**Who needs it and why**
- A public laboratory service buys small sample-handling arms by tender. It needs a hollow-shaft joint actuator for their wrists and elbows.
- A technician exchanges a failed joint on site with hand tools, so interfaces are fixed.

**Volume and price**
- 1,500 a year. The contract is renewed yearly, so tooling must pay back within one year.
- Aim: 400 euros to make.

**Performance**
- Carries 2.4 kg in any attitude, its centre up to 100 mm off the axis and 50 mm ahead of the output face.
- 2.4 N m rated, 4.8 N m for moments; 59 rpm at most.
- 101 motor turns to one output turn, same sense, as the arm's controllers are set.
- Backlash at most 1 arcminute.
- Knows its angle at switch-on, even if moved by hand while off. The arm supplies a 3.6 V backup battery.
- 24 to 48 V DC, 36 W motor rating, CAN.
- No brake: the arm rests on a support when off.

**Size and fit**
- Body 40 h7; length at most 65 mm; mass at most 250 g.
- 6 mm clear bore for the user's cables.
- Output: pilot 31 h7, 7 mm proud; eight M2 threads on 27.5 mm, in four pairs 30° apart, 3 to 6.5 mm below the face.
- Fixed front face: six M2 threads on 36 mm, at 45° steps with two opposite places left out, 13 to 18.2 mm below it.
- Side: eight M2.5 threads, 3 mm deep, 24.5 mm behind the output face.
- Rear: sockets of 1 mm pitch with four ways (power, CAN), three (firmware) and two (battery).

**Environment**
- Indoors, up to 35 °C, bolted to metal arm links. IP40.

## Design

## What the arm asks of a 40 mm joint

The payload weighs 2.4 × 9.81 = 23.5 N. At 100 mm that is 2.35 N m about the axis, so the rated 2.4 N m just holds it. The output bearing will lie 15 mm behind the output face. The payload's centre is then √(100² + 65²) = 119 mm from it, and the worst tilt is 2.8 N m.

At 59 rpm the motor turns at 59 × 101 = 5,960 rpm, round cables that must not touch it. The 6 mm bore costs every inner piece its centre, and the mounting screws on 36 mm take the rim. Gear and bearing share what is left.

## Getting 101:1 round a hole

| Choice | Option at the brief's limits | Result |
|---|---|---|
| Gear | Planetary: a sun round the hollow shaft is about 11 mm, the ring 30 mm, so 1 + 30/11 = 3.7 per stage | Three stages give 52:1; four add length and play |
| | Cycloid, one stage: 102 pins on 30 mm | 0.92 mm pitch, too fine |
| | Strain wave | **Chosen**: one stage, open centre |
| Motor | Beside the bore: 15 mm of room | Needs 0.038 N m for long; motors that size give about 0.01 |
| | Frameless, round the bore | **Chosen** |
| Output bearing | Two 25 × 32 × 4 ball bearings, centres 4 mm apart | 2.8 N m / 4 mm = 700 N on each, near their static limit of about 800 N |
| | One row of crossed rollers | **Chosen** |
| Housing | Die cast: a 20,000 euro die adds 13 euros each in one year | Seats still need turning |
| | Turned from bar | **Chosen**: no die to pay back |

The ratio decides which gear member stands still. With 200 teeth on the flexspline and 202 on the circular spline, a fixed flexspline gives 202/2 = 101 in the motor's sense. The other way round gives 100, reversed.

The flexspline is hat-shaped. Its brim is clamped at the body's rim, and its 19.5 mm bore stays free for an 18 mm housing nose that holds the shaft's front bearing.

## Torque from winding to tool

The motor gives 0.024 N m/A. At an estimated 70 % gear efficiency, the output gets 0.024 × 101 × 0.70 = 1.70 N m/A. Seal drag takes about 0.17 A.

- Rated: 2.4/1.70 + 0.17 = 1.6 A, of the 2 A that the motor bears for long.
- Peak: 4.8/1.70 + 0.17 = 3.0 A, for moments.

The user's output screws pass through the cap into the circular spline, so torque depends neither on the cap's small screws nor on those that hold the spline to the bearing. The reaction passes through the clamped brim. Eight M2 screws of class 8.8 at 60 % of yield pull about 800 N each; 8 × 800 × 0.1 × 0.0175 m = 11 N m of friction, against 4.8.

## A bearing wrapped round the gear

Forty-four 2 mm rollers alternate on a 28.4 mm circle. The inner race has a 21.6 mm bore and surrounds the flexspline, so bearing and gear share their length. Tilt loads the worst roller with 4 × 2.8/(0.0284 × 22 × 0.707) = 25 N, and weight makes it about 28 N. On 1.15 mm of flank that makes some 950 MPa; hardened races stand 4,000 MPa.

The outer raceway is split. Its rear flank is a separate ring, pressed in after the rollers and backed by the brim, so no loading hole breaks the track.

## A fast shaft round a slow tube

The shaft runs in two sealed 10 × 15 × 4 bearings, 16 mm between centres. A wave spring of about 18 N/mm, pressed 1.6 mm, preloads them with about 28 N; I estimate the gear's thrust at 20 N at most. Tolerances can leave the spring only 21 N, so the thrust must be measured before release; if it is higher, the spring must be stiffer. The 17 mm rotor leaves 0.3 mm to the 17.6 mm stator bore, so the front bearing's seat is turned in one chucking with the stator bore, and the rear one's with the spigot that fits that bore.

The user's cables lie in a tube that turns with the output. It clears the shaft's 8.2 mm bore by 0.365 mm all round.

## Angle, drive and wires

A ring magnet on the shaft's rear end turns in the encoder board's bore, with the sensor beside it. A battery-fed counter keeps the turns. A second encoder at the output would cost more against the price aim, so gear wind-up goes unseen.

The drive board lies under the rear cover, its sockets in windows. A silicone pad takes the bridge's heat to the cover. Three motor leads pass a slot in the bearing plate and notches in both boards to a latched plug.

## Pieces and how they are made

| Pieces | Material | Process and what it asks |
|---|---|---|
| Housing, bearing plate, rear cover, output cap | 6061-T6 | Turned, drilled or milled, anodised; related seats reachable in one chucking |
| Cable tube | 6061-T6 | Drawn tube, skimmed, anodised |
| Encoder hub | 6061-T6 | Turned |
| Outer ring, output ring, rear race | 100Cr6 | Turned, hardened, ground; a relief groove in the output ring's raceway |
| Motor shaft | 42CrMo4 | Turned, milled, hardened, ground |
| Rotor yoke | 11SMnPb30 | Turned, bore reamed |
| Boards | FR4 | Etched, placed, reflowed |
| Thermal pad | Silicone | Die cut |

Gear set, stator, magnets, ball bearings, rollers, seals and connectors are bought.

## Building it and opening it again

1. Set the rollers round the output ring, add the outer ring, press in the rear race and seal, and screw on the circular spline.
2. Bond the stator into the housing. Insert the finished rotor from behind, then spring and bearing plate.
3. Lay the flexspline and main bearing on the front. Press the wave generator on through the flexspline's mouth.
4. Tighten the ring screws while the shaft turns, so that the gear centres itself.
5. Fit cap and tube, and tighten the cap's screws with cap and circular spline in one 31.00 mm ring. Then fit hub, boards, motor plug and cover.

Three screws open the cover for the boards. The output seal can be changed once cap and circular spline are off.

## Check against the brief

Not yet in the model below: the winding's short. It holds up release.

- **Payload:** bearing met statically: 950 MPa, or some 2,000 if preload adds an estimated 100 N a roller, of 4,000. The worst of the six M1.6 spline screws takes 4 × 2.8/(0.0248 × 6) = 75 N, below a tightening force of about 490 N. Arm accelerations to be tested.
- **Rated and peak torque:** current met for long, 1.6 of 2 A. The 3.0 A peak is all that the motor plug is rated for, and the motor's own limit for moments isn't shown; its maker must state it before release. Efficiency, gear strength and heat to be tested. Rated torque makes 14 W × (1.6/3)² = 4 W in the winding, and at 59 rpm gear and seals add about 9 W. In still air the 4 W alone give 4/(10 × 0.0074 m²) = 54 K, so the joint needs its metal link.
- **59 rpm:** to be tested at 24 V; I estimate 13 V a phase, of 24/√3 = 13.9. At peak torque the 1.5 A supply limit leaves (36 − 14)/(0.072 × 101) = 3 rad/s, about 29 rpm.
- **101:1, same sense:** met.
- **Backlash; angle at switch-on:** to be tested.
- **Supply and CAN:** to be tested. The 36 W rating is met: 2.4 N m at 59 rpm takes 2.4 × 6.2/0.70 = 21 W plus about 3 W of drag. There is no brake chopper; braking energy returns to the supply or heats the winding.
- **No brake:** met as asked, but a safe stop in mid-move is missed. With the bridge off the motor coasts, so a power cut, trip, reset or servo-off in mid-move drops the load on whoever is below. A contact that falls shut at any of these must short the winding through resistors that keep the jolt from full speed within the gear's 4.8 N m; the load then sinks at up to 6.2 × 2.35/4.8 = 3 rad/s, or 0.3 m/s at 100 mm. Room for these parts must be found, and the gear must be tested for the jolt.
- **40 h7 and 31 h7:** 31 h7 met, 40 h7 missed at the top of the band. Each piece is held to h7. Left to its play, the output cap could sit about 0.015 mm off centre; the 31.00 mm ring in which its screws are tightened keeps cap and circular spline together within the top of the band. The rear cover and the outer ring can each sit about 0.03 mm off the housing's centre, and the gear needs the ring's play to centre itself. A link's bore over the whole body must therefore be 40.06 mm wide; the buyer must be asked whether any link has a closer one.
- **Length, bore:** met, 58.5 of 65 mm and 6 mm.
- **Mass:** met. I aimed at 190 g; the pieces add up to about 212 g, of 250 g.
- **Output and front threads, sockets:** met. Eight M2 on 27.5 mm, in pairs 30° apart, run from 3 to 6.5 mm below the output face; six on 36 mm, at 45° steps, from 13 to 18.2 mm below the front face. The sockets have four, three and two ways at 1 mm.
- **Side threads:** position and depth met. In line with the ring screws, each thread would lose part of itself to their drilled holes beyond 1.7 mm. The side threads therefore stand 11.25° round the body from them, clear of the dowel, and miss those holes by 17.5 × sin 11.25° − 2.25 = 1.2 mm. The brief gives them no angle; the buyer must be asked whether any link does.
- **IP40:** met by the size of the openings. Gaps of 1.15 mm round the sockets or 2 mm sight holes would admit a 1 mm wire and make it IP30. The windows leave 0.6 mm round each socket, so 0.9 mm at most if a socket sits an estimated 0.3 mm off, and the two sight holes are 0.8 mm wide. Whether the cables' latches pass these windows must be checked.
- **35 °C:** to be tested with the heat above.
- **Exchange on site:** met with screws and plugs; the new joint's zero must be taught.
- **1,500 a year, 400 euros:** not costed. Bar stock, a bought gear and motor, and one encoder serve it. Pieces, assembly and any tooling, spread over one year's 1,500, must be added up before release.

design.py (build123d, millimetres) builds the pieces and their assembly, and ends with product, the parts list, where each made piece names the folder of its shop programs. Its other words: bodies: what moves as one, the first standing still; joins: how the copies of a body hold; joints: a tree, each at 0 in the pose drawn; flexible: thin and springy; couples: gears, screws, belts and cables; cables: drawn only; order: each copy with the way it comes from, and how far; show: about six seconds of the product at work; stands: false if it is held, hung or bolted down; mounted: what a wall, door or bench holds; part_of: the larger machine; yearly: how many are made in a year; spec: the ratings, loads, sizes and flows of such a product; drives: what moves each axis; tools: tool points with their payload; unit: two parts of one bought reducer or screw; tolerances: datums, sizes and fits that matter, by piece. Part 1 of 2:

FILE: design.py
"""Hollow-shaft joint actuator, 40 mm, 101:1, without brake. The output is up; the axis is z."""
import math

from build123d import *


# ---- The outside, from the rear boss up
BODY_D, PILOT_D, BORE_D = 40, 31, 6
BOSS_H, COVER_L, HOUSING_L, BRIM_T, RING_L, PILOT_L, CAP_T = 1.5, 21, 16, 1.5, 11.5, 7, 3
Z_COVER = BOSS_H
Z_HOUSING = Z_COVER + COVER_L
Z_BRIM = Z_HOUSING + HOUSING_L
Z_RING = Z_BRIM + BRIM_T
Z_FACE = Z_RING + RING_L + PILOT_L
Z_CAP = Z_FACE - CAP_T
OUTPUT_TURN, REAR_TURN = 14, 32  # cap screws and cover screws, from the ring's notches
EDGE, LEAD = 0.2, 0.3  # broken edges; lead-in chamfers
SLIP, BOND = 0.03, 0.05  # play of plain pilots and of bonded seats
# The pilots that centre the gear keep 0.6 to 0.7 of land between their chamfers. Two are turned to gauge and two ground;
# the gear centres itself in the play of the two at the brim while the ring screws are tightened.
GEAR_PILOT_H, TURNED_FIT, GROUND_FIT = 1.2, 0.01, 0.005
PILOT_BAND, BORE_BAND = [-0.008, 0.008], [0, 0.016]  # limits of the turned pilots and of the stator's bore
TURNED_ZONE, GROUND_ZONE = 0.02, 0.01  # diameters that the axes of the gear's and the bearings' seats lie in

# ---- Threads and holes
PITCH = {1.6: 0.35, 2: 0.4, 2.5: 0.45}
TAP_DRILL = {1.6: 1.25, 2: 1.6, 2.5: 2.05}
CLEARANCE = {1.6: 1.8, 2: 2.2}
RUN_OUT, POINT = 0.7, 140  # drilled length under a thread or reamed seat; drill point
DOWEL_D, DOWEL_L, DOWEL_IN, DOWEL_DRILL, DOWEL_CLEAR = 2, 6, 3, 1.8, 2.2  # ISO 2338 m6 in H7; it only clocks
PLATE_PIN_CLEAR = 2.5  # passes the free end of an ISO 8752 pin of that size

# ---- Output face: eight M2 x 3.5 on 27.5, and four cap screws
OUTPUT_PCD, OUTPUT_THREAD_L, OUTPUT_CLEAR = 27.5, 3.5, 2.5
CAP_SCREW_ANGLES = range(0, 360, 90)
OUTPUT_ANGLES = [a + k for a in CAP_SCREW_ANGLES for k in (30, 60)]
RECESS_D, RECESS_H, MOUTH_R = 22, 0.3, 1
POCKET_W, POCKET_H, POCKET_R, POCKET_WALL = 4, 2, 0.8, 0.75  # its straight walls run out into the rim in a radius
CAP_SCREW_L, CAP_HEAD_D, CAP_HEAD_H = 3, 2.5, 0.8
SEAT_D, SPIGOT_L = 20.6, 3.6  # the cap's spigot in the circular spline
CAP_CORD, CAP_GROOVE_D, CAP_GROOVE_W, CAP_GROOVE_Z = 1, 19, 1.3, -2.4
SHAFT_SEAL_BORE, SHAFT_SEAL_D, SHAFT_SEAL_W = 10, 14, 3  # lip seal G 10 x 14 x 3 in the spigot
Z_SHAFT_SEAL = Z_CAP - SPIGOT_L
TUBE_D, TUBE_IN, Z_TUBE = 7.5, 2, Z_COVER  # bonded into the cap behind that seal
TUBE_L = Z_SHAFT_SEAL + SHAFT_SEAL_W + TUBE_IN - Z_TUBE
TUBE_JOURNAL_D, TUBE_JOURNAL_L = 6.9, 2.3  # its shoulder keeps the bush in the cover

# ---- Fixed face: six M2 x 5.2 on 36 (two more hold the socket screws), eight radial M2.5 x 3
MOUNT_PCD, MOUNT_CLEAR, MOUNT_THREAD_L = 36, 2.3, 5.2
MOUNT_ANGLES, NOTCH_ANGLES = range(0, 360, 45), (0, 180)
NOTCH_W, NOTCH_H, NOTCH_SCREW_L = 4.2, 2, 14
RING_SCREW_PCD, RING_SCREW_L, RING_HEAD_D, RING_HEAD_H = 35, 14, 3.5, 1.4
RING_SCREW_ANGLES = [a + 22.5 for a in MOUNT_ANGLES]
SINK_D, SINK_H = 4.3, 1.8
RING_THREAD_L = 3.4
RADIAL_BACK, RADIAL_THREAD_L, RADIAL_SINK_D = 17.5, 3, 2.9
RADIAL_Z = HOUSING_L + BRIM_T + RING_L - RADIAL_BACK
RADIAL_ANGLES = [a + 11.25 for a in RING_SCREW_ANGLES]  # midway between ring screws and front threads, clear of the dowel
FRONT_DOWEL_ANGLE = 56.25

# ---- Crossed roller bearing with a split outer race; its three rings have their origin in the rollers' plane
RACE_D, ROLLER_D, ROLLER_L, ROLLERS = 28.4, 2, 1.9, 44  # a full row, with 0.9 of slack in all
RACE_GAP, MOUTH_GAP, RELIEF_W, RELIEF_H = 0.4, 0.6, 0.8, 0.1
RACE_V = ROLLER_D / math.sqrt(2)  # from the pitch circle to the bottom of each vee
LAND_D, RING_BORE, RING_MOUTH_D = RACE_D - RACE_GAP, RACE_D + RACE_GAP, PILOT_D + MOUTH_GAP
RING_REAR, OUTPUT_REAR, OUTPUT_FRONT, OUTPUT_BORE = -3.5, -2, 4.7, 21.6
RING_FRONT = RING_REAR + RING_L
Z_RACE = Z_RING - RING_REAR
SEAL_D, SEAL_W, SEAL_Z, SEAL_PRESS = 31, 2, 2.2, 0.1  # it passes the ring's mouth and its counterbores without touching
SEAL_RAMP, LIP_PRESS = 0.5, 0.3  # length of the lead-ins that the seals pass; their lips' interference
RACE_SEAT_D, RACE_PRESS = 31.4, 0.015  # the rear race is drawn free; pressed in, it closes by as much

# ---- Strain wave gear, hat type. The flexspline stands still and the circular spline is the output.
FLEX_TEETH, SPLINE_TEETH, MODULE = 200, 202, 0.1
RATIO = SPLINE_TEETH / (SPLINE_TEETH - FLEX_TEETH)
FLEX_BORE, FLEX_WALL, FLEX_L, FLEX_TEETH_L, FLEX_BEND_R = 19.5, 0.15, 13, 4.5, 0.6
BRIM_BORE = 27
BRIM_CORD, BRIM_ORING_D, BRIM_GROOVE_W, BRIM_GROOVE_H = 0.6, 30, 0.85, 0.45
Z_SPLINE = Z_RACE + OUTPUT_FRONT
SPLINE_L, SPLINE_TEETH_Z = Z_CAP - Z_SPLINE, 3.5  # its teeth run from its pilot's end to this height
SPLINE_SCREW_PCD, SPLINE_SCREW_ANGLES, SPLINE_SINK_D = 24.8, range(15, 360, 60), 3.2  # under the cap
SPLINE_SCREW_L, SPLINE_SCREW_Z, SPLINE_THREAD_L = 6, 4.1, 2.5
CAM_BORE, CAM_FLAT, CAM_PRESS, CAM_L, CAM_LIFT = 11, 0.4, 0.015, 3.5, MODULE  # the wave generator's seat
CAM_COLLAR_D, CAM_COLLAR_L = 12.6, 0.8
WAVE_BALL_D, WAVE_BALLS, WAVE_RACE_T, WAVE_GROOVE = 1.6, 21, 0.7, 0.2
Z_CAM = Z_BRIM + FLEX_L - 0.2 - CAM_L

# ---- Motor: 12 slots, 14 poles, in two 6700 bearings
STATOR_D, STATOR_BORE, STACK_L, STATOR_SEAT_L, SLOTS = 30, 17.6, 8, 12, 12
BACK_IRON, TOOTH_W, SHOE_T, SLOT_OPENING = 1.5, 2.2, 0.7, 1.2
COIL_W, COIL_FROM, COIL_TO, END_TURN, STAR_T = 5, 9.7, 13.1, 1.7, 0.6
Z_STACK = Z_HOUSING + STATOR_SEAT_L - STACK_L
ROTOR_D, YOKE_D = 17, 14.4
YOKE_FLANGE_D, YOKE_FLANGE_T, COLLAR_D = 15.6, 0.8, 11.6
BEARING_BORE, BEARING_D, BEARING_W, BEARING_FIT = 10, 15, 4, 0.01  # journals m5, seats H7
BALL_D, BALLS, BALL_TRACK_D = 1.3, 14, 12.6
Z_REAR_BEARING, Z_FRONT_BEARING = Z_HOUSING - 0.5, Z_BRIM - 0.5
YOKE_L = Z_FRONT_BEARING - Z_REAR_BEARING - BEARING_W
YOKE_STACK_Z = Z_STACK - Z_REAR_BEARING - BEARING_W
Z_SHAFT, SHAFT_BORE, SEAL_LAND_L = Z_REAR_BEARING - 6, 8.2, 3
SNAP_GROOVE_D, SNAP_GROOVE_W, SNAP_D, SNAP_T = 9.5, 0.9, 12.1, 0.8  # snap ring SW 10
JOURNAL_D, YOKE_LAND_D, YOKE_BORE = BEARING_BORE + BEARING_FIT, BEARING_BORE - 0.02, BEARING_BORE + SLIP
REAR_JOURNAL_Z, FRONT_JOURNAL_Z, CAM_Z = Z_REAR_BEARING - Z_SHAFT, Z_FRONT_BEARING - Z_SHAFT, Z_CAM - Z_SHAFT
SEAT_END_Z, SEAL_LAND_Z = CAM_Z + CAM_L - LEAD, CAM_Z + CAM_L + EDGE  # a lead-in joins the two
SHAFT_L = SEAL_LAND_Z + SEAL_LAND_L
# The preload spring is 3.1 long when free and has 18 N/mm: 28 N as drawn, and 21 to 31 N in the 1.35 to 1.9 of room that
# bearings and seats can leave it. The gear thrusts with 20 N at most.
WASHER_D, WASHER_BORE, WASHER_T, WASHER_TURNS, WASHER_ROOM, WASHER_FREE = 14.8, 12.8, 0.25, 3, 1.5, 3.1

# ---- Motor housing and bearing plate; both have their origin on the face where they meet
COIL_ROOM_D, WALL_Z, NOSE_D, LIP_D, LIP_T = 28, 15, 18, 14, 1
FRONT_SEAT_Z = Z_FRONT_BEARING + BEARING_W - Z_HOUSING
PLATE_RIM_T, PLATE_BODY_D, PLATE_NOSE_D, PLATE_LIP_D = 1.5, 29.6, 17.4, 12.8
PLATE_SCREW_PCD, PLATE_SCREW_L, PLATE_THREAD_L = 34, 5, 4.2
PLATE_SCREW_ANGLES, PLATE_DOWEL_ANGLE = range(45, 360, 90), 90
PLATE_NOSE_Z = Z_REAR_BEARING + BEARING_W - Z_HOUSING
PLATE_SEAT_Z = Z_REAR_BEARING - WASHER_ROOM - Z_HOUSING

# ---- Rear cover and what it holds; angles run from the screw between the sockets
COVER_BORE, COVER_END_T, COVER_EDGE = 38, 1.5, 0.4
SEAM_GAP = 0.2  # the screws seat the cover on the boards' posts; the seam takes up their tolerance
BOSS_D, BOSS_BORE, BOSS_FILLET = 10.5, 8, 0.5
BUSH_BORE, BUSH_PRESS = 7.12, 0.06  # free; pressed in, it closes to 7.06 (7 E10) and leaves the tube 0.16 of play
BUSH_L, BUSH_FLANGE_D, BUSH_FLANGE_T = 1.7, 12, 0.5
POST_PCD, POST_ANGLES, COVER_SCREW_L, COVER_HEAD_D = 25, (0, 120, 240), 10, 3.5
WINDOW_W, WINDOW_R, WINDOW_EDGE = 4.2, 0.6, 0.15  # 0.6 round each socket keeps a 1 mm wire out
WINDOWS = {4: (14.4, -25, -4, 7.2), 3: (15.6, 21.5, 90, 6.2), 2: (14.6, 59, 94, 5.2)}  # ways: radius, angle, turn from radial, length
SIGHT_D, SIGHTS = 0.8, ((10, 28), (9.3, 133))  # radius and angle of the two small holes
SOCKET_W, SOCKET_H = 3, 4.7
BOARD_D, BOARD_T, DRIVE_BORE, ENCODER_BORE = 37, 1, 8.4, 17
SPACER_D, SPACER_L, SPACER_NECK_D, SPACER_HOLE_D = 4.35, 3.5, 2.8, 3
STANDOFF_AF, STANDOFF_L, STANDOFF_STUD, STANDOFF_THREAD_L = 3.5, 5.5, 4, 4.5
Z_DRIVE = Z_COVER + COVER_END_T + SPACER_L
Z_ENCODER = Z_DRIVE + BOARD_T + STANDOFF_L
Z_PLATE = Z_ENCODER + BOARD_T + STANDOFF_L
PLATE_REAR = Z_PLATE - Z_HOUSING
# The encoder's ring magnet turns in the board's bore, and the sensor stands beside it in its middle plane, in 83 mT radial and 28 mT
# tangential. The sensor trims that ratio out; a shift of 0.1 changes it by 1 %, or a quarter of a degree of the rotor.
TRACK_D, TRACK_BORE, TRACK_T, SENSOR_R = 16, 12, 3, 11
HUB_L, HUB_FLANGE_D = 6, 15
HEADER_AT, HEADER_H, HEADER_SOCKET_H, HEADER_PITCH = (12.5, 88), 1, 4.3, 1.27
BRIDGE_AT, PAD_AT, PAD_W, PAD_L, PAD_T, PAD_R = (10, 198), (10.5, 215), 7, 4.5, 4, 1
LEAD_ANGLE, LEAD_D, LEAD_PITCH, LEAD_DROP_R = 165, 1, 1.5, 16.7  # the motor's three leads
LEAD_SLOT_R, LEAD_SLOT_L, LEAD_SLOT_W = 12.3, 8.4, 2.8  # passes the plug
SLEEVE_L, SLEEVE_T = 4.5, 0.3
LEAD_NOTCH_R, LEAD_NOTCH_W, LEAD_NOTCH_FILLET = 15, 5, 1
MOTOR_SOCKET_L, MOTOR_SOCKET_W, MOTOR_SOCKET_H, MOTOR_SOCKET_BACK, MOTOR_SOCKET_TURN = 6.1, 8.25, 2, 6.4, -8
MOTOR_PLUG_L, MOTOR_PLUG_W, MOTOR_PLUG_H = 5, 6.6, 1.7

UP, DOWN = (Align.CENTER, Align.CENTER, Align.MIN), (Align.CENTER, Align.CENTER, Align.MAX)


def polar(radius, angle):
    return radius * math.cos(math.radians(angle)), radius * math.sin(math.radians(angle))


def circle_of(pcd, angles, z=0):
    """Places on a bolt circle, each with its x pointing outward."""
    return [Location((*polar(pcd / 2, a), z), a) for a in angles]


def half_section(*corners):
    """The sketch of a round piece, from its corners as (diameter, z)."""
    return Plane.XZ * Face(Wire.make_polygon([(d / 2, z) for d, z in corners]))


def rims(piece, *corners):
    """A piece's edges that run round its axis at (diameter, z)."""
    round_edges = [e for e in piece.edges().filter_by(GeomType.CIRCLE) if math.hypot(e.arc_center.X, e.arc_center.Y) < 1e-4]
    return [e for e in round_edges for d, z in corners if abs(2 * e.radius - d) < 1e-4 and abs(e.arc_center.Z - z) < 1e-4]


def blind_hole(d, depth, drill):
    """A tapped or reamed hole down from z = 0, with the drill's run-out and point under it."""
    end = depth + RUN_OUT
    tip = end + drill / 2 / math.tan(math.radians(POINT / 2))
    return Solid.revolve(half_section((0, 1), (d, 1), (d, -depth), (drill, -depth), (drill, -end), (0, -tip)), 360, Axis.Z)


def tapped(d, depth):
    return blind_hole(d, depth, TAP_DRILL[d])


def vee(land_d, way, stock=0):
    """Corners of a 90 degree raceway with its grinding relief, from below; way is 1 in a bore, -1 on a shaft."""
    depth = RACE_V - stock * math.sqrt(2)
    mouth = depth - way * (land_d - RACE_D) / 2
    root, floor = RACE_D + 2 * way * (depth - RELIEF_W / 2), RACE_D + 2 * way * (RACE_V + RELIEF_H)
    lower = [(land_d, -mouth), (root, -RELIEF_W / 2), (floor, -RELIEF_W / 2)]
    return lower + [(d, -z) for d, z in reversed(lower)]


def oval(d):
    """The wave generator's oval of four arcs about a mean diameter."""
    shift = 2 * CAM_LIFT / (2 - math.sqrt(2))
    arcs = []
    for a in range(0, 360, 90):
        lift, off = (-CAM_LIFT, -shift) if a % 180 else (CAM_LIFT, shift)
        arcs.append(Edge.make_three_point_arc(*(Vector(polar(off, a)) + Vector(polar(d / 2 + lift - off, a + k)) for k in (-45, 0, 45))))
    return Face(Wire(arcs))


def pocket_outline(grow=0):
    """A cap screw's pocket about its screw, open toward +x."""
    with BuildSketch() as pocket:
        half, mouth = POCKET_W / 2 + grow, POCKET_W / 2 + POCKET_R
        Circle(half)
        Rectangle(POCKET_W, 2 * half, align=(Align.MIN, Align.CENTER))
        with Locations((POCKET_WALL, 0)):
            Rectangle(POCKET_W, 2 * mouth, align=(Align.MIN, Align.CENTER))
        with Locations((POCKET_WALL, mouth), (POCKET_WALL, -mouth)):
            Circle(POCKET_R - grow, mode=Mode.SUBTRACT)
    return pocket.sketch


def window_place(ways, z=0):
    radius, angle, turn, _ = WINDOWS[ways]
    return Location((*polar(radius, angle), z), angle + turn)


def motor_socket_place(z=0):
    """Its mouth looks at the notch that the leads come down."""
    return Location((*polar(LEAD_DROP_R, LEAD_ANGLE), z), LEAD_ANGLE + MOTOR_SOCKET_TURN) * Pos(-MOTOR_SOCKET_BACK, 0)


# ---- Pieces that are made


def make_output_cap():
    """Shuts the gear's grease room, and carries the motor shaft's seal and the cable tube."""
    with BuildPart() as cap:
        spigot, groove_top, seal_z = SEAT_D - SLIP, CAP_GROOVE_Z + CAP_GROOVE_W, SHAFT_SEAL_W - SPIGOT_L
        revolve(half_section(
            (BORE_D, CAP_T - RECESS_H), (RECESS_D - 2 * RECESS_H, CAP_T - RECESS_H), (RECESS_D, CAP_T), (PILOT_D, CAP_T), (PILOT_D, 0),
            (spigot, 0), (spigot, groove_top), (CAP_GROOVE_D, groove_top), (CAP_GROOVE_D, CAP_GROOVE_Z), (spigot, CAP_GROOVE_Z),
            (spigot, -SPIGOT_L), (SHAFT_SEAL_D, -SPIGOT_L), (SHAFT_SEAL_D, seal_z), (TUBE_D, seal_z), (TUBE_D, seal_z + TUBE_IN), (BORE_D, seal_z + TUBE_IN)), Axis.Z)
        fillet(rims(cap, (BORE_D, CAP_T - RECESS_H)), MOUTH_R)
        chamfer(rims(cap, (PILOT_D, CAP_T), (spigot, -SPIGOT_L), (SHAFT_SEAL_D, -SPIGOT_L), (TUBE_D, seal_z)), LEAD)
        chamfer(rims(cap, (PILOT_D, 0)), EDGE)
        # Screw pockets, open to the rim, with chamfered edges
        for place in circle_of(OUTPUT_PCD, CAP_SCREW_ANGLES, CAP_T):
            extrude(place * pocket_outline(), -POCKET_H, mode=Mode.SUBTRACT)
            extrude(place * pocket_outline(LEAD), -2 * LEAD, taper=45, mode=Mode.SUBTRACT)
        with Locations(*circle_of(OUTPUT_PCD, CAP_SCREW_ANGLES)):
            Hole(CLEARANCE[1.6] / 2)
        with Locations(*circle_of(OUTPUT_PCD, OUTPUT_ANGLES, CAP_T)):
            CounterSinkHole(OUTPUT_CLEAR / 2, OUTPUT_CLEAR / 2 + EDGE / 2, counter_sink_angle=90)
    return cap.part


def make_cable_tube():
    """Turns with the output and keeps the user's cables off the motor shaft."""
    with BuildPart() as tube:
        journal, outside = TUBE_JOURNAL_D, TUBE_D - SLIP
        revolve(half_section((BORE_D, 0), (journal, 0), (journal, TUBE_JOURNAL_L), (outside, TUBE_JOURNAL_L), (outside, TUBE_L), (BORE_D, TUBE_L)), Axis.Z)
        chamfer(rims(tube, (journal, 0), (outside, TUBE_L)), EDGE)
        chamfer(rims(tube, (BORE_D, 0)), EDGE / 2)
    return tube.part


def make_output_ring():
    """Inner race of the crossed roller bearing. The lip seal goes on over its front ramp, and the circular spline is screwed to its face."""
    with BuildPart() as ring:
        revolve(half_section(
            (OUTPUT_BORE, OUTPUT_REAR), (LAND_D, OUTPUT_REAR), *vee(LAND_D, -1), (LAND_D, OUTPUT_FRONT - SEAL_RAMP),
            (LAND_D - SEAL_RAMP, OUTPUT_FRONT), (OUTPUT_BORE, OUTPUT_FRONT)), Axis.Z)
        chamfer(rims(ring, (LAND_D, OUTPUT_REAR), (OUTPUT_BORE, OUTPUT_REAR), (OUTPUT_BORE, OUTPUT_FRONT)), EDGE)
        with Locations(*circle_of(SPLINE_SCREW_PCD, SPLINE_SCREW_ANGLES, OUTPUT_FRONT)):
            add(tapped(1.6, SPLINE_THREAD_L), mode=Mode.SUBTRACT)
    return ring.part


def make_outer_ring():
    """The black ring: the fixed mounting face, with the front flank of the rollers' outer raceway."""
    with BuildPart() as ring:
        seat_z = SEAL_Z + SEAL_W
        revolve(half_section(
            (RACE_SEAT_D, RING_REAR), (RACE_SEAT_D, RELIEF_W / 2), *vee(RING_BORE, 1)[-2:], (RING_BORE, SEAL_Z), (SEAL_D, SEAL_Z), (SEAL_D, seat_z),
            (RING_MOUTH_D, seat_z + SEAL_RAMP), (RING_MOUTH_D, RING_FRONT), (BODY_D, RING_FRONT), (BODY_D, RING_REAR)), Axis.Z)
        chamfer(rims(ring, (BODY_D, RING_FRONT), (BODY_D, RING_REAR), (RACE_SEAT_D, RING_REAR), (RING_BORE, SEAL_Z)), EDGE)
        chamfer(rims(ring, (RING_MOUTH_D, RING_FRONT)), LEAD)
        with Locations(*circle_of(MOUNT_PCD, MOUNT_ANGLES, RING_FRONT)):
            CounterSinkHole(MOUNT_CLEAR / 2, MOUNT_CLEAR / 2 + LEAD, counter_sink_angle=90)
        with Locations(*circle_of(RING_SCREW_PCD, RING_SCREW_ANGLES, RING_FRONT)):
            CounterBoreHole(CLEARANCE[2] / 2, SINK_D / 2, SINK_H)
        with Locations(*circle_of(MOUNT_PCD, NOTCH_ANGLES, RING_FRONT)):
            Box(2 * NOTCH_W, NOTCH_W, NOTCH_H, align=DOWN, mode=Mode.SUBTRACT)
        with Locations(Location((*polar(MOUNT_PCD / 2, FRONT_DOWEL_ANGLE), RING_REAR), (180, 0, 0))):
            add(blind_hole(DOWEL_CLEAR, DOWEL_L - DOWEL_IN - BRIM_T, DOWEL_CLEAR), mode=Mode.SUBTRACT)
    return ring.part


def make_rear_race():
    """The outer raceway's rear flank. It is pressed in behind the rollers, flush with the outer ring, and the clamped brim backs it;
    the rollers are graded to leave 0.004 of preload."""
    with BuildPart() as race:
        fitted = [(RING_BORE, RING_REAR), *vee(RING_BORE, 1)[:2], (RACE_SEAT_D, -RELIEF_W / 2), (RACE_SEAT_D, RING_REAR)]
        revolve(half_section(*[(d + RACE_PRESS, z) for d, z in fitted]), Axis.Z)
        chamfer(rims(race, (RING_BORE + RACE_PRESS, RING_REAR), (RACE_SEAT_D + RACE_PRESS, -RELIEF_W / 2)), EDGE)
    return race.part


def make_motor_housing():
    with BuildPart() as housing:
        pilot, pilot_z, nose_z = BRIM_BORE - TURNED_FIT, HOUSING_L + GEAR_PILOT_H, FRONT_SEAT_Z + LIP_T
        revolve(half_section(
            (STATOR_D, 0), (BODY_D, 0), (BODY_D, HOUSING_L), (pilot, HOUSING_L), (pilot, pilot_z), (NOSE_D, pilot_z), (NOSE_D, nose_z),
            (LIP_D, nose_z), (LIP_D, FRONT_SEAT_Z), (BEARING_D, FRONT_SEAT_Z), (BEARING_D, WALL_Z), (COIL_ROOM_D, WALL_Z),
            (COIL_ROOM_D, STATOR_SEAT_L), (STATOR_D, STATOR_SEAT_L)), Axis.Z)
        chamfer(rims(housing, (BODY_D, 0), (BODY_D, HOUSING_L)), EDGE)
        chamfer(rims(housing, (STATOR_D, 0), (BEARING_D, WALL_Z), (pilot, pilot_z), (NOSE_D, nose_z)), LEAD)
        # Front face
        with Locations(*circle_of(MOUNT_PCD, MOUNT_ANGLES, HOUSING_L)):
            add(tapped(2, MOUNT_THREAD_L), mode=Mode.SUBTRACT)
        with Locations(*circle_of(RING_SCREW_PCD, RING_SCREW_ANGLES, HOUSING_L)):
            add(tapped(2, RING_THREAD_L), mode=Mode.SUBTRACT)
        with Locations(*circle_of(MOUNT_PCD, [FRONT_DOWEL_ANGLE], HOUSING_L)):
            add(blind_hole(DOWEL_D, DOWEL_IN, DOWEL_DRILL), mode=Mode.SUBTRACT)
        # Radial mounting threads, blind toward the stator
        with Locations(*[place * Rot(0, 90, 0) for place in circle_of(BODY_D, RADIAL_ANGLES, RADIAL_Z)]):
            add(tapped(2.5, RADIAL_THREAD_L), mode=Mode.SUBTRACT)
            Cone(RADIAL_SINK_D / 2 - 1, RADIAL_SINK_D / 2 + 1, 2, mode=Mode.SUBTRACT)  # from 1 under the surface to 1 over it
        # Rear face
        with Locations(*[Rot(0, 0, REAR_TURN) * place * Rot(180, 0, 0) for place in circle_of(PLATE_SCREW_PCD, PLATE_SCREW_ANGLES)]):
            add(tapped(2, PLATE_THREAD_L), mode=Mode.SUBTRACT)
        with Locations(Location((*polar(PLATE_SCREW_PCD / 2, REAR_TURN + PLATE_DOWEL_ANGLE), 0), (180, 0, 0))):
            add(blind_hole(DOWEL_D, DOWEL_IN, DOWEL_DRILL), mode=Mode.SUBTRACT)
    return housing.part


def make_motor_shaft():
    """Hollow; in front of the bearings are the wave generator's seat with its flat, and the land for the cap's lip seal."""
    with BuildPart() as shaft:
        groove_z, shoulder_z = REAR_JOURNAL_Z - SNAP_GROOVE_W, FRONT_JOURNAL_Z + BEARING_W
        land_z, collar_z, seat = REAR_JOURNAL_Z + BEARING_W, CAM_Z - CAM_COLLAR_L, CAM_BORE + CAM_PRESS
        revolve(half_section(
            (SHAFT_BORE, 0), (YOKE_LAND_D, 0), (YOKE_LAND_D, groove_z), (SNAP_GROOVE_D, groove_z),
            (SNAP_GROOVE_D, REAR_JOURNAL_Z), (JOURNAL_D, REAR_JOURNAL_Z), (JOURNAL_D, land_z), (YOKE_LAND_D, land_z),
            (YOKE_LAND_D, FRONT_JOURNAL_Z), (JOURNAL_D, FRONT_JOURNAL_Z), (JOURNAL_D, shoulder_z), (COLLAR_D, shoulder_z),
            (COLLAR_D, collar_z), (CAM_COLLAR_D, collar_z), (CAM_COLLAR_D, CAM_Z), (seat, CAM_Z), (seat, SEAT_END_Z), (SHAFT_SEAL_BORE, SEAL_LAND_Z),
            (SHAFT_SEAL_BORE, SHAFT_L - SEAL_RAMP), (SHAFT_SEAL_BORE - SEAL_RAMP, SHAFT_L), (SHAFT_BORE, SHAFT_L)), Axis.Z)
        chamfer(rims(shaft, (YOKE_LAND_D, 0), (SHAFT_BORE, SHAFT_L)), LEAD)
        with Locations((CAM_BORE / 2 - CAM_FLAT, 0, CAM_Z)):
            Box(CAM_BORE, CAM_BORE, SHAFT_L - CAM_Z, align=(Align.MIN, Align.CENTER, Align.MIN), mode=Mode.SUBTRACT)
    return shaft.part


def make_rotor_yoke():
    """Carries the magnet ring; its collars space the two bearings' inner rings."""
    with BuildPart() as yoke:
        flange_z = YOKE_STACK_Z + STACK_L
        revolve(half_section(
            (YOKE_BORE, 0), (COLLAR_D, 0), (COLLAR_D, YOKE_STACK_Z), (YOKE_D, YOKE_STACK_Z), (YOKE_D, flange_z), (YOKE_FLANGE_D, flange_z),
            (YOKE_FLANGE_D, flange_z + YOKE_FLANGE_T), (COLLAR_D, flange_z + YOKE_FLANGE_T), (COLLAR_D, YOKE_L), (YOKE_BORE, YOKE_L)), Axis.Z)
        chamfer(rims(yoke, (YOKE_BORE, 0), (YOKE_BORE, YOKE_L), (YOKE_D, YOKE_STACK_Z)), LEAD)
    return yoke.part


def make_bearing_plate():
    """Holds the rear bearing and the boards, and centres the cover."""
    with BuildPart() as plate:
        rim, spigot = COVER_BORE - SLIP, STATOR_D - TURNED_FIT
        revolve(half_section(
            (PLATE_LIP_D, PLATE_REAR), (PLATE_BODY_D, PLATE_REAR), (PLATE_BODY_D, -PLATE_RIM_T), (rim, -PLATE_RIM_T), (rim, 0), (spigot, 0),
            (spigot, GEAR_PILOT_H), (PLATE_NOSE_D, GEAR_PILOT_H), (PLATE_NOSE_D, PLATE_NOSE_Z), (BEARING_D, PLATE_NOSE_Z),
            (BEARING_D, PLATE_SEAT_Z), (PLATE_LIP_D, PLATE_SEAT_Z)), Axis.Z)
        chamfer(rims(plate, (rim, -PLATE_RIM_T), (spigot, GEAR_PILOT_H), (BEARING_D, PLATE_NOSE_Z)), LEAD)
        with Locations(*circle_of(PLATE_SCREW_PCD, PLATE_SCREW_ANGLES)):
            Hole(CLEARANCE[2] / 2)
        with Locations(*circle_of(PLATE_SCREW_PCD, [PLATE_DOWEL_ANGLE])):
            Hole(PLATE_PIN_CLEAR / 2)
        with Locations(*circle_of(POST_PCD, POST_ANGLES)):
            Hole(2 / 2)  # M2 for the standoffs
        with BuildSketch(Plane.XY.offset(GEAR_PILOT_H)):
            with Locations(*circle_of(2 * LEAD_SLOT_R, [LEAD_ANGLE])):
                SlotOverall(LEAD_SLOT_L, LEAD_SLOT_W, rotation=90)
        extrude(amount=PLATE_REAR - GEAR_PILOT_H, mode=Mode.SUBTRACT)
    return plate.part


def make_encoder_hub():
    """Stops on the shaft's end, and carries the ring magnet beyond it, clear of the steel."""
    with BuildPart() as hub:
        seat = TRACK_BORE - BOND
        revolve(half_section(
            (SHAFT_BORE, 0), (seat, 0), (seat, TRACK_T), (HUB_FLANGE_D, TRACK_T), (HUB_FLANGE_D, HUB_L), (YOKE_BORE, HUB_L),
            (YOKE_BORE, TRACK_T), (SHAFT_BORE, TRACK_T)), Axis.Z)
        chamfer(rims(hub, (seat, 0), (YOKE_BORE, HUB_L)), LEAD)
    return hub.part


def make_rear_cover():
    with BuildPart() as cover:
        rim_z = COVER_L - SEAM_GAP
        revolve(half_section(
            (BOSS_BORE, -BOSS_H), (BOSS_D, -BOSS_H), (BOSS_D, 0), (BODY_D, 0), (BODY_D, rim_z), (COVER_BORE, rim_z),
            (COVER_BORE, COVER_END_T), (BOSS_BORE, COVER_END_T)), Axis.Z)
        fillet(rims(cover, (BOSS_D, 0)), BOSS_FILLET)
        chamfer(rims(cover, (BODY_D, 0)), COVER_EDGE)
        chamfer(rims(cover, (BOSS_D, -BOSS_H), (COVER_BORE, rim_z), (BOSS_BORE, COVER_END_T)), LEAD)
        chamfer(rims(cover, (BOSS_BORE, -BOSS_H)), EDGE)
        # Socket windows and sight holes, with chamfered edges
        for grow, depth, taper in ((0, COVER_END_T, 0), (WINDOW_EDGE, 2 * WINDOW_EDGE, 45)):
            with BuildSketch():
                for ways, (*_, length) in WINDOWS.items():
                    with Locations(window_place(ways)):
                        RectangleRounded(length + 2 * grow, WINDOW_W + 2 * grow, WINDOW_R + grow)
                with Locations(*[polar(*at) for at in SIGHTS]):
                    Circle(SIGHT_D / 2 + grow)
            extrude(amount=depth, taper=taper, mode=Mode.SUBTRACT)
        with Locations(*[place * Rot(180, 0, 0) for place in circle_of(POST_PCD, POST_ANGLES)]):
            CounterSinkHole(CLEARANCE[2] / 2, COVER_HEAD_D / 2, counter_sink_angle=90)
    return cover.part


def ring_board(bore, post_hole):
    with BuildPart() as board:
        with BuildSketch():
            Circle(BOARD_D / 2)
            Circle(bore / 2, mode=Mode.SUBTRACT)
            with Locations(*circle_of(2 * LEAD_NOTCH_R + LEAD_NOTCH_W, [LEAD_ANGLE])):
                RectangleRounded(LEAD_NOTCH_W, LEAD_NOTCH_W, LEAD_NOTCH_FILLET, mode=Mode.SUBTRACT)
            with Locations(*circle_of(POST_PCD, POST_ANGLES)):
                Circle(post_hole / 2, mode=Mode.SUBTRACT)
        extrude(amount=BOARD_T)
    return board.part


def make_drive_board():
    return ring_board(DRIVE_BORE, SPACER_HOLE_D)


def make_encoder_board():
    return ring_board(ENCODER_BORE, CLEARANCE[2])


def make_thermal_pad():
    """Lies between the cover and the board under the three-phase bridge; drawn free, and squeezed by an eighth."""
    with BuildPart() as pad:
        with BuildSketch():
            RectangleRounded(PAD_W, PAD_L, PAD_R)
        extrude(amount=PAD_T)
    return pad.part


# ---- Pieces that are bought


def make_flexspline():
    # Drawn round, with a plain band at its mouth for the 200 teeth
    with BuildPart() as hat:
        outside, tips, pilot = FLEX_BORE + 2 * FLEX_WALL, MODULE * (FLEX_TEETH + 1.5), RING_BORE - GROUND_FIT
        teeth_z, skin_z, pilot_z = FLEX_L - FLEX_TEETH_L, BRIM_T + FLEX_WALL, BRIM_T + GEAR_PILOT_H
        revolve(half_section(
            (BRIM_BORE, 0), (BODY_D, 0), (BODY_D, BRIM_T), (pilot, BRIM_T), (pilot, pilot_z), (BRIM_BORE, pilot_z),
            (BRIM_BORE, skin_z), (outside, skin_z), (outside, teeth_z - LEAD), (tips, teeth_z), (tips, FLEX_L), (FLEX_BORE, FLEX_L),
            (FLEX_BORE, BRIM_T), (BRIM_BORE, BRIM_T)), Axis.Z)
        fillet(rims(hat, (outside, skin_z)), FLEX_BEND_R)
        fillet(rims(hat, (FLEX_BORE, BRIM_T)), FLEX_BEND_R + FLEX_WALL)
        chamfer(rims(hat, (BRIM_BORE, 0), (BODY_D, 0), (BODY_D, BRIM_T)), EDGE)
        chamfer(rims(hat, (pilot, pilot_z)), LEAD)
        with BuildSketch(Plane.XY, Plane.XY.offset(BRIM_T - BRIM_GROOVE_H)):
            Circle(BRIM_ORING_D / 2 + BRIM_GROOVE_W)
            Circle(BRIM_ORING_D / 2, mode=Mode.SUBTRACT)
        extrude(amount=BRIM_GROOVE_H, mode=Mode.SUBTRACT)
        with Locations(*circle_of(MOUNT_PCD, MOUNT_ANGLES)):
            Hole(MOUNT_CLEAR / 2)
        with Locations(*circle_of(RING_SCREW_PCD, RING_SCREW_ANGLES)):
            Hole(CLEARANCE[2] / 2)
        with Locations(*circle_of(MOUNT_PCD, [FRONT_DOWEL_ANGLE])):
            Hole(DOWEL_CLEAR / 2)
    return hat.part


def make_circular_spline():
    """The bright ring. The user's screws go into it, so the torque passes no joint on its way out."""
    # Its narrowest bore is the pitch circle of the 202 teeth
    with BuildPart() as spline:
        teeth, pilot = MODULE * SPLINE_TEETH, OUTPUT_BORE - GROUND_FIT
        revolve(half_section(
            (teeth, -GEAR_PILOT_H), (pilot, -GEAR_PILOT_H), (pilot, 0), (PILOT_D, 0), (PILOT_D, SPLINE_L), (SEAT_D, SPLINE_L),
            (SEAT_D, SPLINE_TEETH_Z), (teeth, SPLINE_TEETH_Z)), Axis.Z)
        chamfer(rims(spline, (pilot, -GEAR_PILOT_H), (SEAT_D, SPLINE_L)), LEAD)
        chamfer(rims(spline, (PILOT_D, 0), (PILOT_D, SPLINE_L)), EDGE)
        with Locations(*circle_of(SPLINE_SCREW_PCD, SPLINE_SCREW_ANGLES, SPLINE_L)):
            CounterBoreHole(CLEARANCE[1.6] / 2, SPLINE_SINK_D / 2, SPLINE_L - SPLINE_SCREW_Z)
        with Locations(*circle_of(OUTPUT_PCD, OUTPUT_ANGLES, SPLINE_L)):
            add(tapped(2, OUTPUT_THREAD_L), mode=Mode.SUBTRACT)
        with Locations(*circle_of(OUTPUT_PCD, CAP_SCREW_ANGLES, SPLINE_L)):
            add(tapped(1.6, OUTPUT_THREAD_L), mode=Mode.SUBTRACT)
    return spline.part


def make_wave_bearing():
    """The set's wave generator: an oval cam, ground true to its bore, in the flexible bearing."""
    # Cam, inner race, balls and cage as one solid, and small enough to turn in the round outer race
    with BuildPart() as bearing:
        track = FLEX_BORE - 2 * (WAVE_RACE_T - WAVE_GROOVE) - WAVE_BALL_D - 2 * CAM_LIFT - SLIP
        extrude(oval(track - WAVE_BALL_D + 2 * WAVE_GROOVE), CAM_L)
        with BuildSketch():
            Circle(CAM_BORE / 2)
            with Locations((CAM_BORE / 2 - CAM_FLAT + SLIP, 0)):
                Rectangle(CAM_BORE, CAM_BORE, align=(Align.MIN, Align.CENTER), mode=Mode.SUBTRACT)
        extrude(amount=CAM_L, mode=Mode.SUBTRACT)
        chamfer(bearing.faces().sort_by(Axis.Z)[0].inner_wires()[0].edges(), LEAD)
        extrude(Pos(0, 0, (CAM_L - WAVE_RACE_T) / 2) * (oval(track + WAVE_RACE_T) - oval(track - WAVE_RACE_T)), WAVE_RACE_T)
        angles = [360 * k / WAVE_BALLS for k in range(WAVE_BALLS)]
        with Locations(*[Location((*polar(track / 2 + CAM_LIFT * math.cos(math.radians(2 * a)), a), CAM_L / 2), a) for a in angles]):
            Sphere(WAVE_BALL_D / 2, rotation=(0, 0, 180))
    return bearing.part


def make_wave_race():
    # Outer race of the flexible bearing, drawn round like the flexspline that it lies in
    with BuildPart() as race:
        Cylinder(FLEX_BORE / 2, CAM_L, align=UP)
        Hole(FLEX_BORE / 2 - WAVE_RACE_T)
        with Locations((0, 0, CAM_L / 2)):
            Torus((FLEX_BORE - WAVE_BALL_D) / 2 - WAVE_RACE_T + WAVE_GROOVE - SLIP, WAVE_BALL_D / 2 + SLIP, mode=Mode.SUBTRACT)
    return race.part


def make_roller():
    with BuildPart() as roller:
        Cylinder(ROLLER_D / 2, ROLLER_L)
    return roller.part


def make_lip_seal(shaft_d, seat_d, width):
    """Drawn free; its lip looks down, at the grease."""
    with BuildPart() as seal:
        lip, heel, wall, outside = shaft_d - LIP_PRESS, shaft_d + 0.6, seat_d - 1, seat_d + SEAL_PRESS
        revolve(half_section((wall, 0), (outside, 0), (outside, width), (heel, width), (lip, 0.6), (lip + 0.6, 0.3), (heel + 0.6, width - 0.6), (wall, width - 0.6)), Axis.Z)
        chamfer(rims(seal, (outside, 0), (outside, width)), EDGE)
    return seal.part


def make_o_ring(bore, cord):
    with BuildPart() as ring:
        Torus((bore + cord) / 2, cord / 2)
    return ring.part


def make_stator_core():
    with BuildPart() as core:
        with BuildSketch():
            Circle(STATOR_BORE / 2 + SHOE_T)
            with PolarLocations(STATOR_BORE / 2, SLOTS, start_angle=180 / SLOTS):
                Rectangle(3 * SHOE_T, SLOT_OPENING, mode=Mode.SUBTRACT)
            with PolarLocations((COIL_FROM + COIL_TO) / 2, SLOTS):
                Rectangle(COIL_TO - COIL_FROM + BACK_IRON, TOOTH_W)
            Circle(STATOR_BORE / 2, mode=Mode.SUBTRACT)
        extrude(amount=STACK_L)
        with BuildSketch():
            Circle((STATOR_D - BOND) / 2)
            Circle(STATOR_D / 2 - BACK_IRON, mode=Mode.SUBTRACT)
        extrude(amount=STACK_L)
        chamfer(rims(core, (STATOR_D - BOND, STACK_L)), EDGE)
    return core.part


def make_stator_winding():
    """A coil on each tooth, and the ring of connections behind them."""
    with BuildPart() as winding:
        with BuildSketch(*[Plane(Rot(0, 0, a) * Plane.YZ.offset(COIL_FROM).location) for a in range(0, 360, 360 // SLOTS)]):
            with Locations((0, STACK_L / 2)):
                RectangleRounded(COIL_W, STACK_L + 2 * END_TURN, END_TURN)
                Rectangle(TOOTH_W, STACK_L, mode=Mode.SUBTRACT)
        extrude(amount=COIL_TO - COIL_FROM)
        with BuildSketch(Plane.XY.offset(-END_TURN - STAR_T)):
            Circle(LEAD_SLOT_R + STAR_T)
            Circle(LEAD_SLOT_R - 2 * STAR_T, mode=Mode.SUBTRACT)
        extrude(amount=2 * STAR_T)
    return winding.part


def make_magnet():
    """The motor's rotor: one ring, magnetised with 14 poles."""
    with BuildPart() as magnet:
        Cylinder(ROTOR_D / 2, STACK_L, align=UP)
        Hole((YOKE_D + BOND) / 2)
        chamfer(rims(magnet, (YOKE_D + BOND, 0), (YOKE_D + BOND, STACK_L)), EDGE)
    return magnet.part


def make_bearing_inner():
    # The inner ring and its balls as one solid
    with BuildPart() as ring:
        Cylinder(COLLAR_D / 2 + 0.1, BEARING_W, align=UP)
        Hole(BEARING_BORE / 2)
        chamfer(rims(ring, (BEARING_BORE, 0), (BEARING_BORE, BEARING_W)), 0.15)
        with Locations((0, 0, BEARING_W / 2)), PolarLocations(BALL_TRACK_D / 2, BALLS):
            Sphere(BALL_D / 2)
    return ring.part


def make_bearing_outer():
    # The outer ring and its two sunk seals, which rub on the inner ring, as one solid
    with BuildPart() as ring:
        lip, bore, sunk, seal = COLLAR_D + 0.2, BALL_TRACK_D + 0.7, 0.25, 0.2
        rear = [(bore, sunk + seal), (lip, sunk + seal), (lip, sunk), (bore, sunk), (bore, 0), (BEARING_D, 0)]
        revolve(half_section(*rear, *[(d, BEARING_W - z) for d, z in reversed(rear)]), Axis.Z)
        chamfer(rims(ring, (BEARING_D, 0), (BEARING_D, BEARING_W)), 0.15)
        with Locations((0, 0, BEARING_W / 2)):
            Torus(BALL_TRACK_D / 2, BALL_D / 2 + 0.01, mode=Mode.SUBTRACT)
    return ring.part


def make_wave_washer():
    """Three turns of 3.5 waves, crest to crest; it stands about z = 0, drawn 0.1 into each seat."""
    # Its turns are drawn as closed rings of four waves
    with BuildPart() as washer:
        bite = 0.05
        pitch = (WASHER_ROOM + 0.2 - bite) / WASHER_TURNS
        for turn in range(WASHER_TURNS):
            middle, rise = (turn - (WASHER_TURNS - 1) / 2) * pitch, (-1) ** turn * (pitch + bite - WASHER_T) / 2
            edges = [Edge.make_spline([(*polar(d / 2, a), middle + rise * math.sin(math.radians(4 * a)) - WASHER_T / 2) for a in range(0, 360, 5)], periodic=True)
                     for d in (WASHER_BORE + turn % 2 * bite, WASHER_D - turn % 2 * bite)]
            add(Solid.extrude(Face.make_surface_from_curves(*edges), (0, 0, WASHER_T)))
    return washer.part


def make_snap_ring():
    with BuildPart() as ring:
        revolve(half_section((SNAP_GROOVE_D, 0), (SNAP_D, 0), (SNAP_D, SNAP_T), (SNAP_GROOVE_D, SNAP_T)), Axis.Z, 330)
    return ring.part


def make_encoder_magnet():
    with BuildPart() as magnet:
        Cylinder(TRACK_D / 2, TRACK_T, align=UP)
        Hole(TRACK_BORE / 2)
        chamfer(magnet.edges().filter_by(GeomType.CIRCLE), EDGE)
    return magnet.part


def make_tube_bush():
    with BuildPart() as bush:
        Cylinder(BUSH_FLANGE_D / 2, BUSH_FLANGE_T, align=UP)
        Cylinder((BOSS_BORE + BUSH_PRESS) / 2, BUSH_L - BUSH_FLANGE_T, align=DOWN)
        Hole(BUSH_BORE / 2)
        chamfer(rims(bush, (BUSH_BORE, BUSH_FLANGE_T)), LEAD)
    return bush.part


def make_lead_sleeve():
    """Round sleeving, as it lies flattened in the plate's slot."""
    with BuildPart() as sleeve:
        with BuildSketch():
            SlotOverall(LEAD_SLOT_L - BOND, LEAD_SLOT_W - BOND, rotation=90)
            offset(amount=-SLEEVE_T, mode=Mode.SUBTRACT)
        extrude(amount=SLEEVE_L / 2, both=True)
    return sleeve.part


def make_pin(d, length):
    # Spring pins too are drawn solid and at their fitted size
    with BuildPart() as pin:
        Cylinder(d / 2, length, align=UP)
        chamfer(pin.edges().filter_by(GeomType.CIRCLE), d / 10)
    return pin.part


def cross_recess(d, top):
    """The cross recess of a screw of this size, down from its head's top."""
    with BuildPart() as recess:
        with Locations((0, 0, top)):
            Box(2 * d, d / 4, d / 2, align=DOWN)
            Box(d / 4, 2 * d, d / 2, align=DOWN)
            Cone(d / 5, 0.55 * d, d / 2, align=DOWN, mode=Mode.INTERSECT)
    return recess.part


def make_pan_screw(d, length, head_d, head_h):
    with BuildPart() as screw:
        revolve(half_section((0, -length), (d, -length), (d, 0), (head_d, 0), (head_d, head_h), (0, head_h)), Axis.Z)
        fillet(rims(screw, (head_d, head_h)), head_h / 2)
        chamfer(rims(screw, (d, -length)), d / 10)
        add(cross_recess(d, head_h), mode=Mode.SUBTRACT)
    return screw.part


def make_countersunk_screw(d, length, head_d):
    with BuildPart() as screw:
        revolve(half_section((0, -length), (d, -length), (d, (d - head_d) / 2), (head_d, 0), (0, 0)), Axis.Z)
        chamfer(rims(screw, (d, -length)), d / 10)
        add(cross_recess(d, 0), mode=Mode.SUBTRACT)
    return screw.part


def make_socket_screw(d, length):
    """ISO 4762, M1.6 or M2."""
    with BuildPart() as screw:
        head_d, key = {1.6: 3, 2: 3.8}[d], 1.5
        revolve(half_section((0, -length), (d, -length), (d, 0), (head_d, 0), (head_d, d), (0, d)), Axis.Z)
        chamfer(rims(screw, (d, -length), (head_d, d)), d / 10)
        with BuildSketch(Plane.XY.offset(d)):
            RegularPolygon(key / 2, 6, major_radius=False)
        extrude(amount=-0.55 * d, mode=Mode.SUBTRACT)
    return screw.part


def make_standoff():
    """M2, stud up and tapped end down."""
    with BuildPart() as standoff:
        with BuildSketch():
            RegularPolygon(STANDOFF_AF / 2, 6, major_radius=False, rotation=30)
        extrude(amount=-STANDOFF_L)
        Cylinder(2 / 2, STANDOFF_STUD, align=UP)
        with Locations((0, 0, -STANDOFF_L)):
            Cylinder(2 / 2, STANDOFF_THREAD_L, align=UP, mode=Mode.SUBTRACT)
    return standoff.part


def make_spacer():
    with BuildPart() as spacer:
        Cylinder(SPACER_D / 2, SPACER_L, align=DOWN)
        Cylinder(SPACER_NECK_D / 2, BOARD_T - EDGE, align=UP)
        Hole(CLEARANCE[2] / 2)
    return spacer.part


def make_socket(ways):
    """Molex Pico-Clasp, top entry, 1 mm pitch; it hangs under z = 0."""
    with BuildPart() as socket:
        Box(ways + 2, SOCKET_W, SOCKET_H, align=DOWN)
        with Locations((0, 0, -SOCKET_H)):
            Box(ways + 0.8, SOCKET_W - 1, SOCKET_H - 1, align=UP, mode=Mode.SUBTRACT)
        with Locations((0, 0.4, -SOCKET_H)):
            Box(ways + 1.4, 0.7, SOCKET_H - 1, align=UP, mode=Mode.SUBTRACT)  # keyways
        with Locations((0, -0.3, -1)), GridLocations(1, 1, ways, 1):
            Box(0.2, 0.6, 2, align=DOWN)  # contacts
    return socket.part


def make_motor_socket():
    """Molex Pico-Lock, three ways at 1.5 mm, side entry from +x; it hangs under z = 0."""
    with BuildPart() as socket:
        Box(MOTOR_SOCKET_L, MOTOR_SOCKET_W, MOTOR_SOCKET_H, align=DOWN)
        with Locations(((MOTOR_SOCKET_L - MOTOR_PLUG_L) / 2, 0, 0)):
            Box(MOTOR_PLUG_L, MOTOR_PLUG_W, MOTOR_PLUG_H, align=DOWN, mode=Mode.SUBTRACT)
    return socket.part


def make_motor_plug():
    # Without its keys and the side latches that lock it into its socket
    with BuildPart() as plug:
        with Locations(((MOTOR_SOCKET_L - MOTOR_PLUG_L) / 2, 0, 0)):
            Box(MOTOR_PLUG_L, MOTOR_PLUG_W, MOTOR_PLUG_H, align=DOWN)
    return plug.part


def make_header():
    """Two rows of four pins; it hangs under z = 0."""
    with BuildPart() as header:
        Box(3.4, 4 * HEADER_PITCH, HEADER_H, align=DOWN)
        with GridLocations(HEADER_PITCH, HEADER_PITCH, 2, 4):
            Box(0.4, 0.4, HEADER_H + 3, align=DOWN)
    return header.part

def make_header_socket():
    with BuildPart() as socket:
        Box(3, 4 * HEADER_PITCH + 0.4, HEADER_SOCKET_H, align=UP)
        with Locations((0, 0, HEADER_SOCKET_H)), GridLocations(HEADER_PITCH, HEADER_PITCH, 2, 4):
            Box(0.45, 0.45, 3.5, align=DOWN, mode=Mode.SUBTRACT)
    return socket.part


OUTPUT, REAR, FLIP = Rot(0, 0, OUTPUT_TURN), Rot(0, 0, REAR_TURN), Rot(180, 0, 0)
ROLLER_ANGLES = [360 * k / ROLLERS for k in range(ROLLERS)]


def at(z):
    return Pos(0, 0, z)


def on_board(radius, angle, z):
    return REAR * Location((*polar(radius, angle), z), angle)


if __name__ == "__main__":
    roller, standoff, spacer = make_roller(), make_standoff(), make_spacer()
    inner, outer = make_bearing_inner(), make_bearing_outer()
    brim_o_ring = make_o_ring(BRIM_ORING_D, BRIM_CORD)
    cap_screw = make_pan_screw(1.6, CAP_SCREW_L, CAP_HEAD_D, CAP_HEAD_H)
    ring_screw = make_pan_screw(2, RING_SCREW_L, RING_HEAD_D, RING_HEAD_H)
    notch_screw, plate_screw, spline_screw = make_socket_screw(2, NOTCH_SCREW_L), make_socket_screw(2, PLATE_SCREW_L), make_socket_screw(1.6, SPLINE_SCREW_L)
    cover_screw = make_countersunk_screw(2, COVER_SCREW_L, COVER_HEAD_D)
    assembly = Compound(children=[
        at(Z_HOUSING) * make_motor_housing(),  # Motor housing-1
        at(Z_RACE) * make_outer_ring(),  # Outer ring-1
        at(Z_RACE) * make_rear_race(),  # Rear race-1
        *[place * Rot(0, 45 + 90 * (k % 2), 0) * roller for k, place in enumerate(circle_of(RACE_D, ROLLER_ANGLES, Z_RACE))],  # Roller
        at(Z_RACE + SEAL_Z) * make_lip_seal(LAND_D, SEAL_D, SEAL_W),  # Lip seal-1
        OUTPUT * at(Z_RACE) * make_output_ring(),  # Output ring-1
        OUTPUT * at(Z_SPLINE) * make_circular_spline(),  # Circular spline-1
        *[OUTPUT * place * spline_screw for place in circle_of(SPLINE_SCREW_PCD, SPLINE_SCREW_ANGLES, Z_SPLINE + SPLINE_SCREW_Z)],  # Spline screw
        OUTPUT * at(Z_CAP) * make_output_cap(),  # Output cap-1
        at(Z_CAP + CAP_GROOVE_Z + CAP_GROOVE_W / 2) * make_o_ring(CAP_GROOVE_D, CAP_CORD),  # Cap O-ring-1
        at(Z_SHAFT_SEAL) * make_lip_seal(SHAFT_SEAL_BORE, SHAFT_SEAL_D, SHAFT_SEAL_W),  # Shaft seal-1
        at(Z_TUBE) * make_cable_tube(),  # Cable tube-1
        *[OUTPUT * place * cap_screw for place in circle_of(OUTPUT_PCD, CAP_SCREW_ANGLES, Z_FACE - POCKET_H)],  # Cap screw
        at(Z_BRIM) * make_flexspline(),  # Flexspline-1
        *[at(z) * brim_o_ring for z in (Z_BRIM + BRIM_GROOVE_H / 2, Z_RING - BRIM_GROOVE_H / 2)],  # Brim O-ring
        *[place * ring_screw for place in circle_of(RING_SCREW_PCD, RING_SCREW_ANGLES, Z_RING + RING_L - SINK_H)],  # Ring screw
        *[place * notch_screw for place in circle_of(MOUNT_PCD, NOTCH_ANGLES, Z_RING + RING_L - NOTCH_H)],  # Notch screw
        Pos(*polar(MOUNT_PCD / 2, FRONT_DOWEL_ANGLE), Z_BRIM - DOWEL_IN) * make_pin(DOWEL_D, DOWEL_L),  # Dowel-1
        on_board(PLATE_SCREW_PCD / 2, PLATE_DOWEL_ANGLE, Z_HOUSING + DOWEL_IN - DOWEL_L) * make_pin(DOWEL_D, DOWEL_L),  # Plate pin-1
        at(Z_CAM) * make_wave_bearing(),  # Wave bearing-1
        at(Z_CAM) * make_wave_race(),  # Wave race-1
        at(Z_SHAFT) * make_motor_shaft(),  # Motor shaft-1
        at(Z_REAR_BEARING + BEARING_W) * make_rotor_yoke(),  # Rotor yoke-1
        at(Z_STACK) * make_magnet(),  # Magnet-1
        *[at(z) * inner for z in (Z_FRONT_BEARING, Z_REAR_BEARING)],  # Bearing inner ring
        *[at(z) * outer for z in (Z_FRONT_BEARING, Z_REAR_BEARING)],  # Bearing outer ring
        at(Z_REAR_BEARING - SNAP_T) * make_snap_ring(),  # Snap ring-1
        at(Z_REAR_BEARING - WASHER_ROOM / 2) * make_wave_washer(),  # Wave washer-1
        REAR * at(Z_STACK) * make_stator_core(),  # Stator core-1
        REAR * at(Z_STACK) * make_stator_winding(),  # Stator winding-1
        REAR * at(Z_HOUSING) * make_bearing_plate(),  # Bearing plate-1
        on_board(LEAD_SLOT_R, LEAD_ANGLE, Z_HOUSING + (PLATE_REAR + GEAR_PILOT_H) / 2) * make_lead_sleeve(),  # Lead sleeve-1
        *[REAR * place * FLIP * plate_screw for place in circle_of(PLATE_SCREW_PCD, PLATE_SCREW_ANGLES, Z_HOUSING - PLATE_RIM_T)],  # Plate screw
        at(Z_SHAFT - TRACK_T) * make_encoder_hub(),  # Encoder hub-1
        at(Z_SHAFT - TRACK_T) * make_encoder_magnet(),  # Encoder magnet-1
        *[REAR * place * standoff for z in (Z_PLATE, Z_ENCODER) for place in circle_of(POST_PCD, POST_ANGLES, z)],  # Standoff
        REAR * at(Z_ENCODER) * make_encoder_board(),  # Encoder board-1
        on_board(*HEADER_AT, Z_ENCODER) * make_header(),  # Header-1
        REAR * at(Z_DRIVE) * make_drive_board(),  # Drive board-1
        on_board(*HEADER_AT, Z_DRIVE + BOARD_T) * make_header_socket(),  # Header socket-1
        REAR * window_place(4, Z_DRIVE) * make_socket(4),  # Power socket-1
        REAR * window_place(3, Z_DRIVE) * make_socket(3),  # Download socket-1
        REAR * window_place(2, Z_DRIVE) * make_socket(2),  # Battery socket-1
        REAR * motor_socket_place(Z_DRIVE) * make_motor_socket(),  # Motor socket-1
        REAR * motor_socket_place(Z_DRIVE) * make_motor_plug(),  # Motor plug-1
        *[REAR * place * spacer for place in circle_of(POST_PCD, POST_ANGLES, Z_DRIVE)],  # Spacer
        on_board(*PAD_AT, Z_COVER + COVER_END_T) * make_thermal_pad(),  # Thermal pad-1
        REAR * at(Z_COVER) * make_rear_cover(),  # Rear cover-1
        at(Z_COVER + COVER_END_T) * make_tube_bush(),  # Tube bush-1
        *[REAR * place * FLIP * cover_screw for place in circle_of(POST_PCD, POST_ANGLES, Z_COVER)],  # Cover screw
    ])


def copies(name, count, first=1):
    return [f"{name}-{k}" for k in range(first, first + count)]


def thread(d, start, end, male=True):
    return {"male": male, "d": d, "pitch": PITCH[d], "from": [0, 0, start], "to": [0, 0, end]}


def spline_threads(d, angles):
    return [{"male": False, "d": d, "pitch": PITCH[d], "from": [*polar(OUTPUT_PCD / 2, a), SPLINE_L], "to": [*polar(OUTPUT_PCD / 2, a), SPLINE_L - OUTPUT_THREAD_L]} for a in angles]


def held(d, z, size, **more):
    """A round face about a piece's axis, and the band that its size is held in."""
    return {"at": [0, d / 2, z], "size": size, **more}


def put(names, way, travel):
    return {"put": [names] if isinstance(names, str) else names, "from": way, "travel": travel}


def outward(angle):
    return [*polar(1, angle), 0]
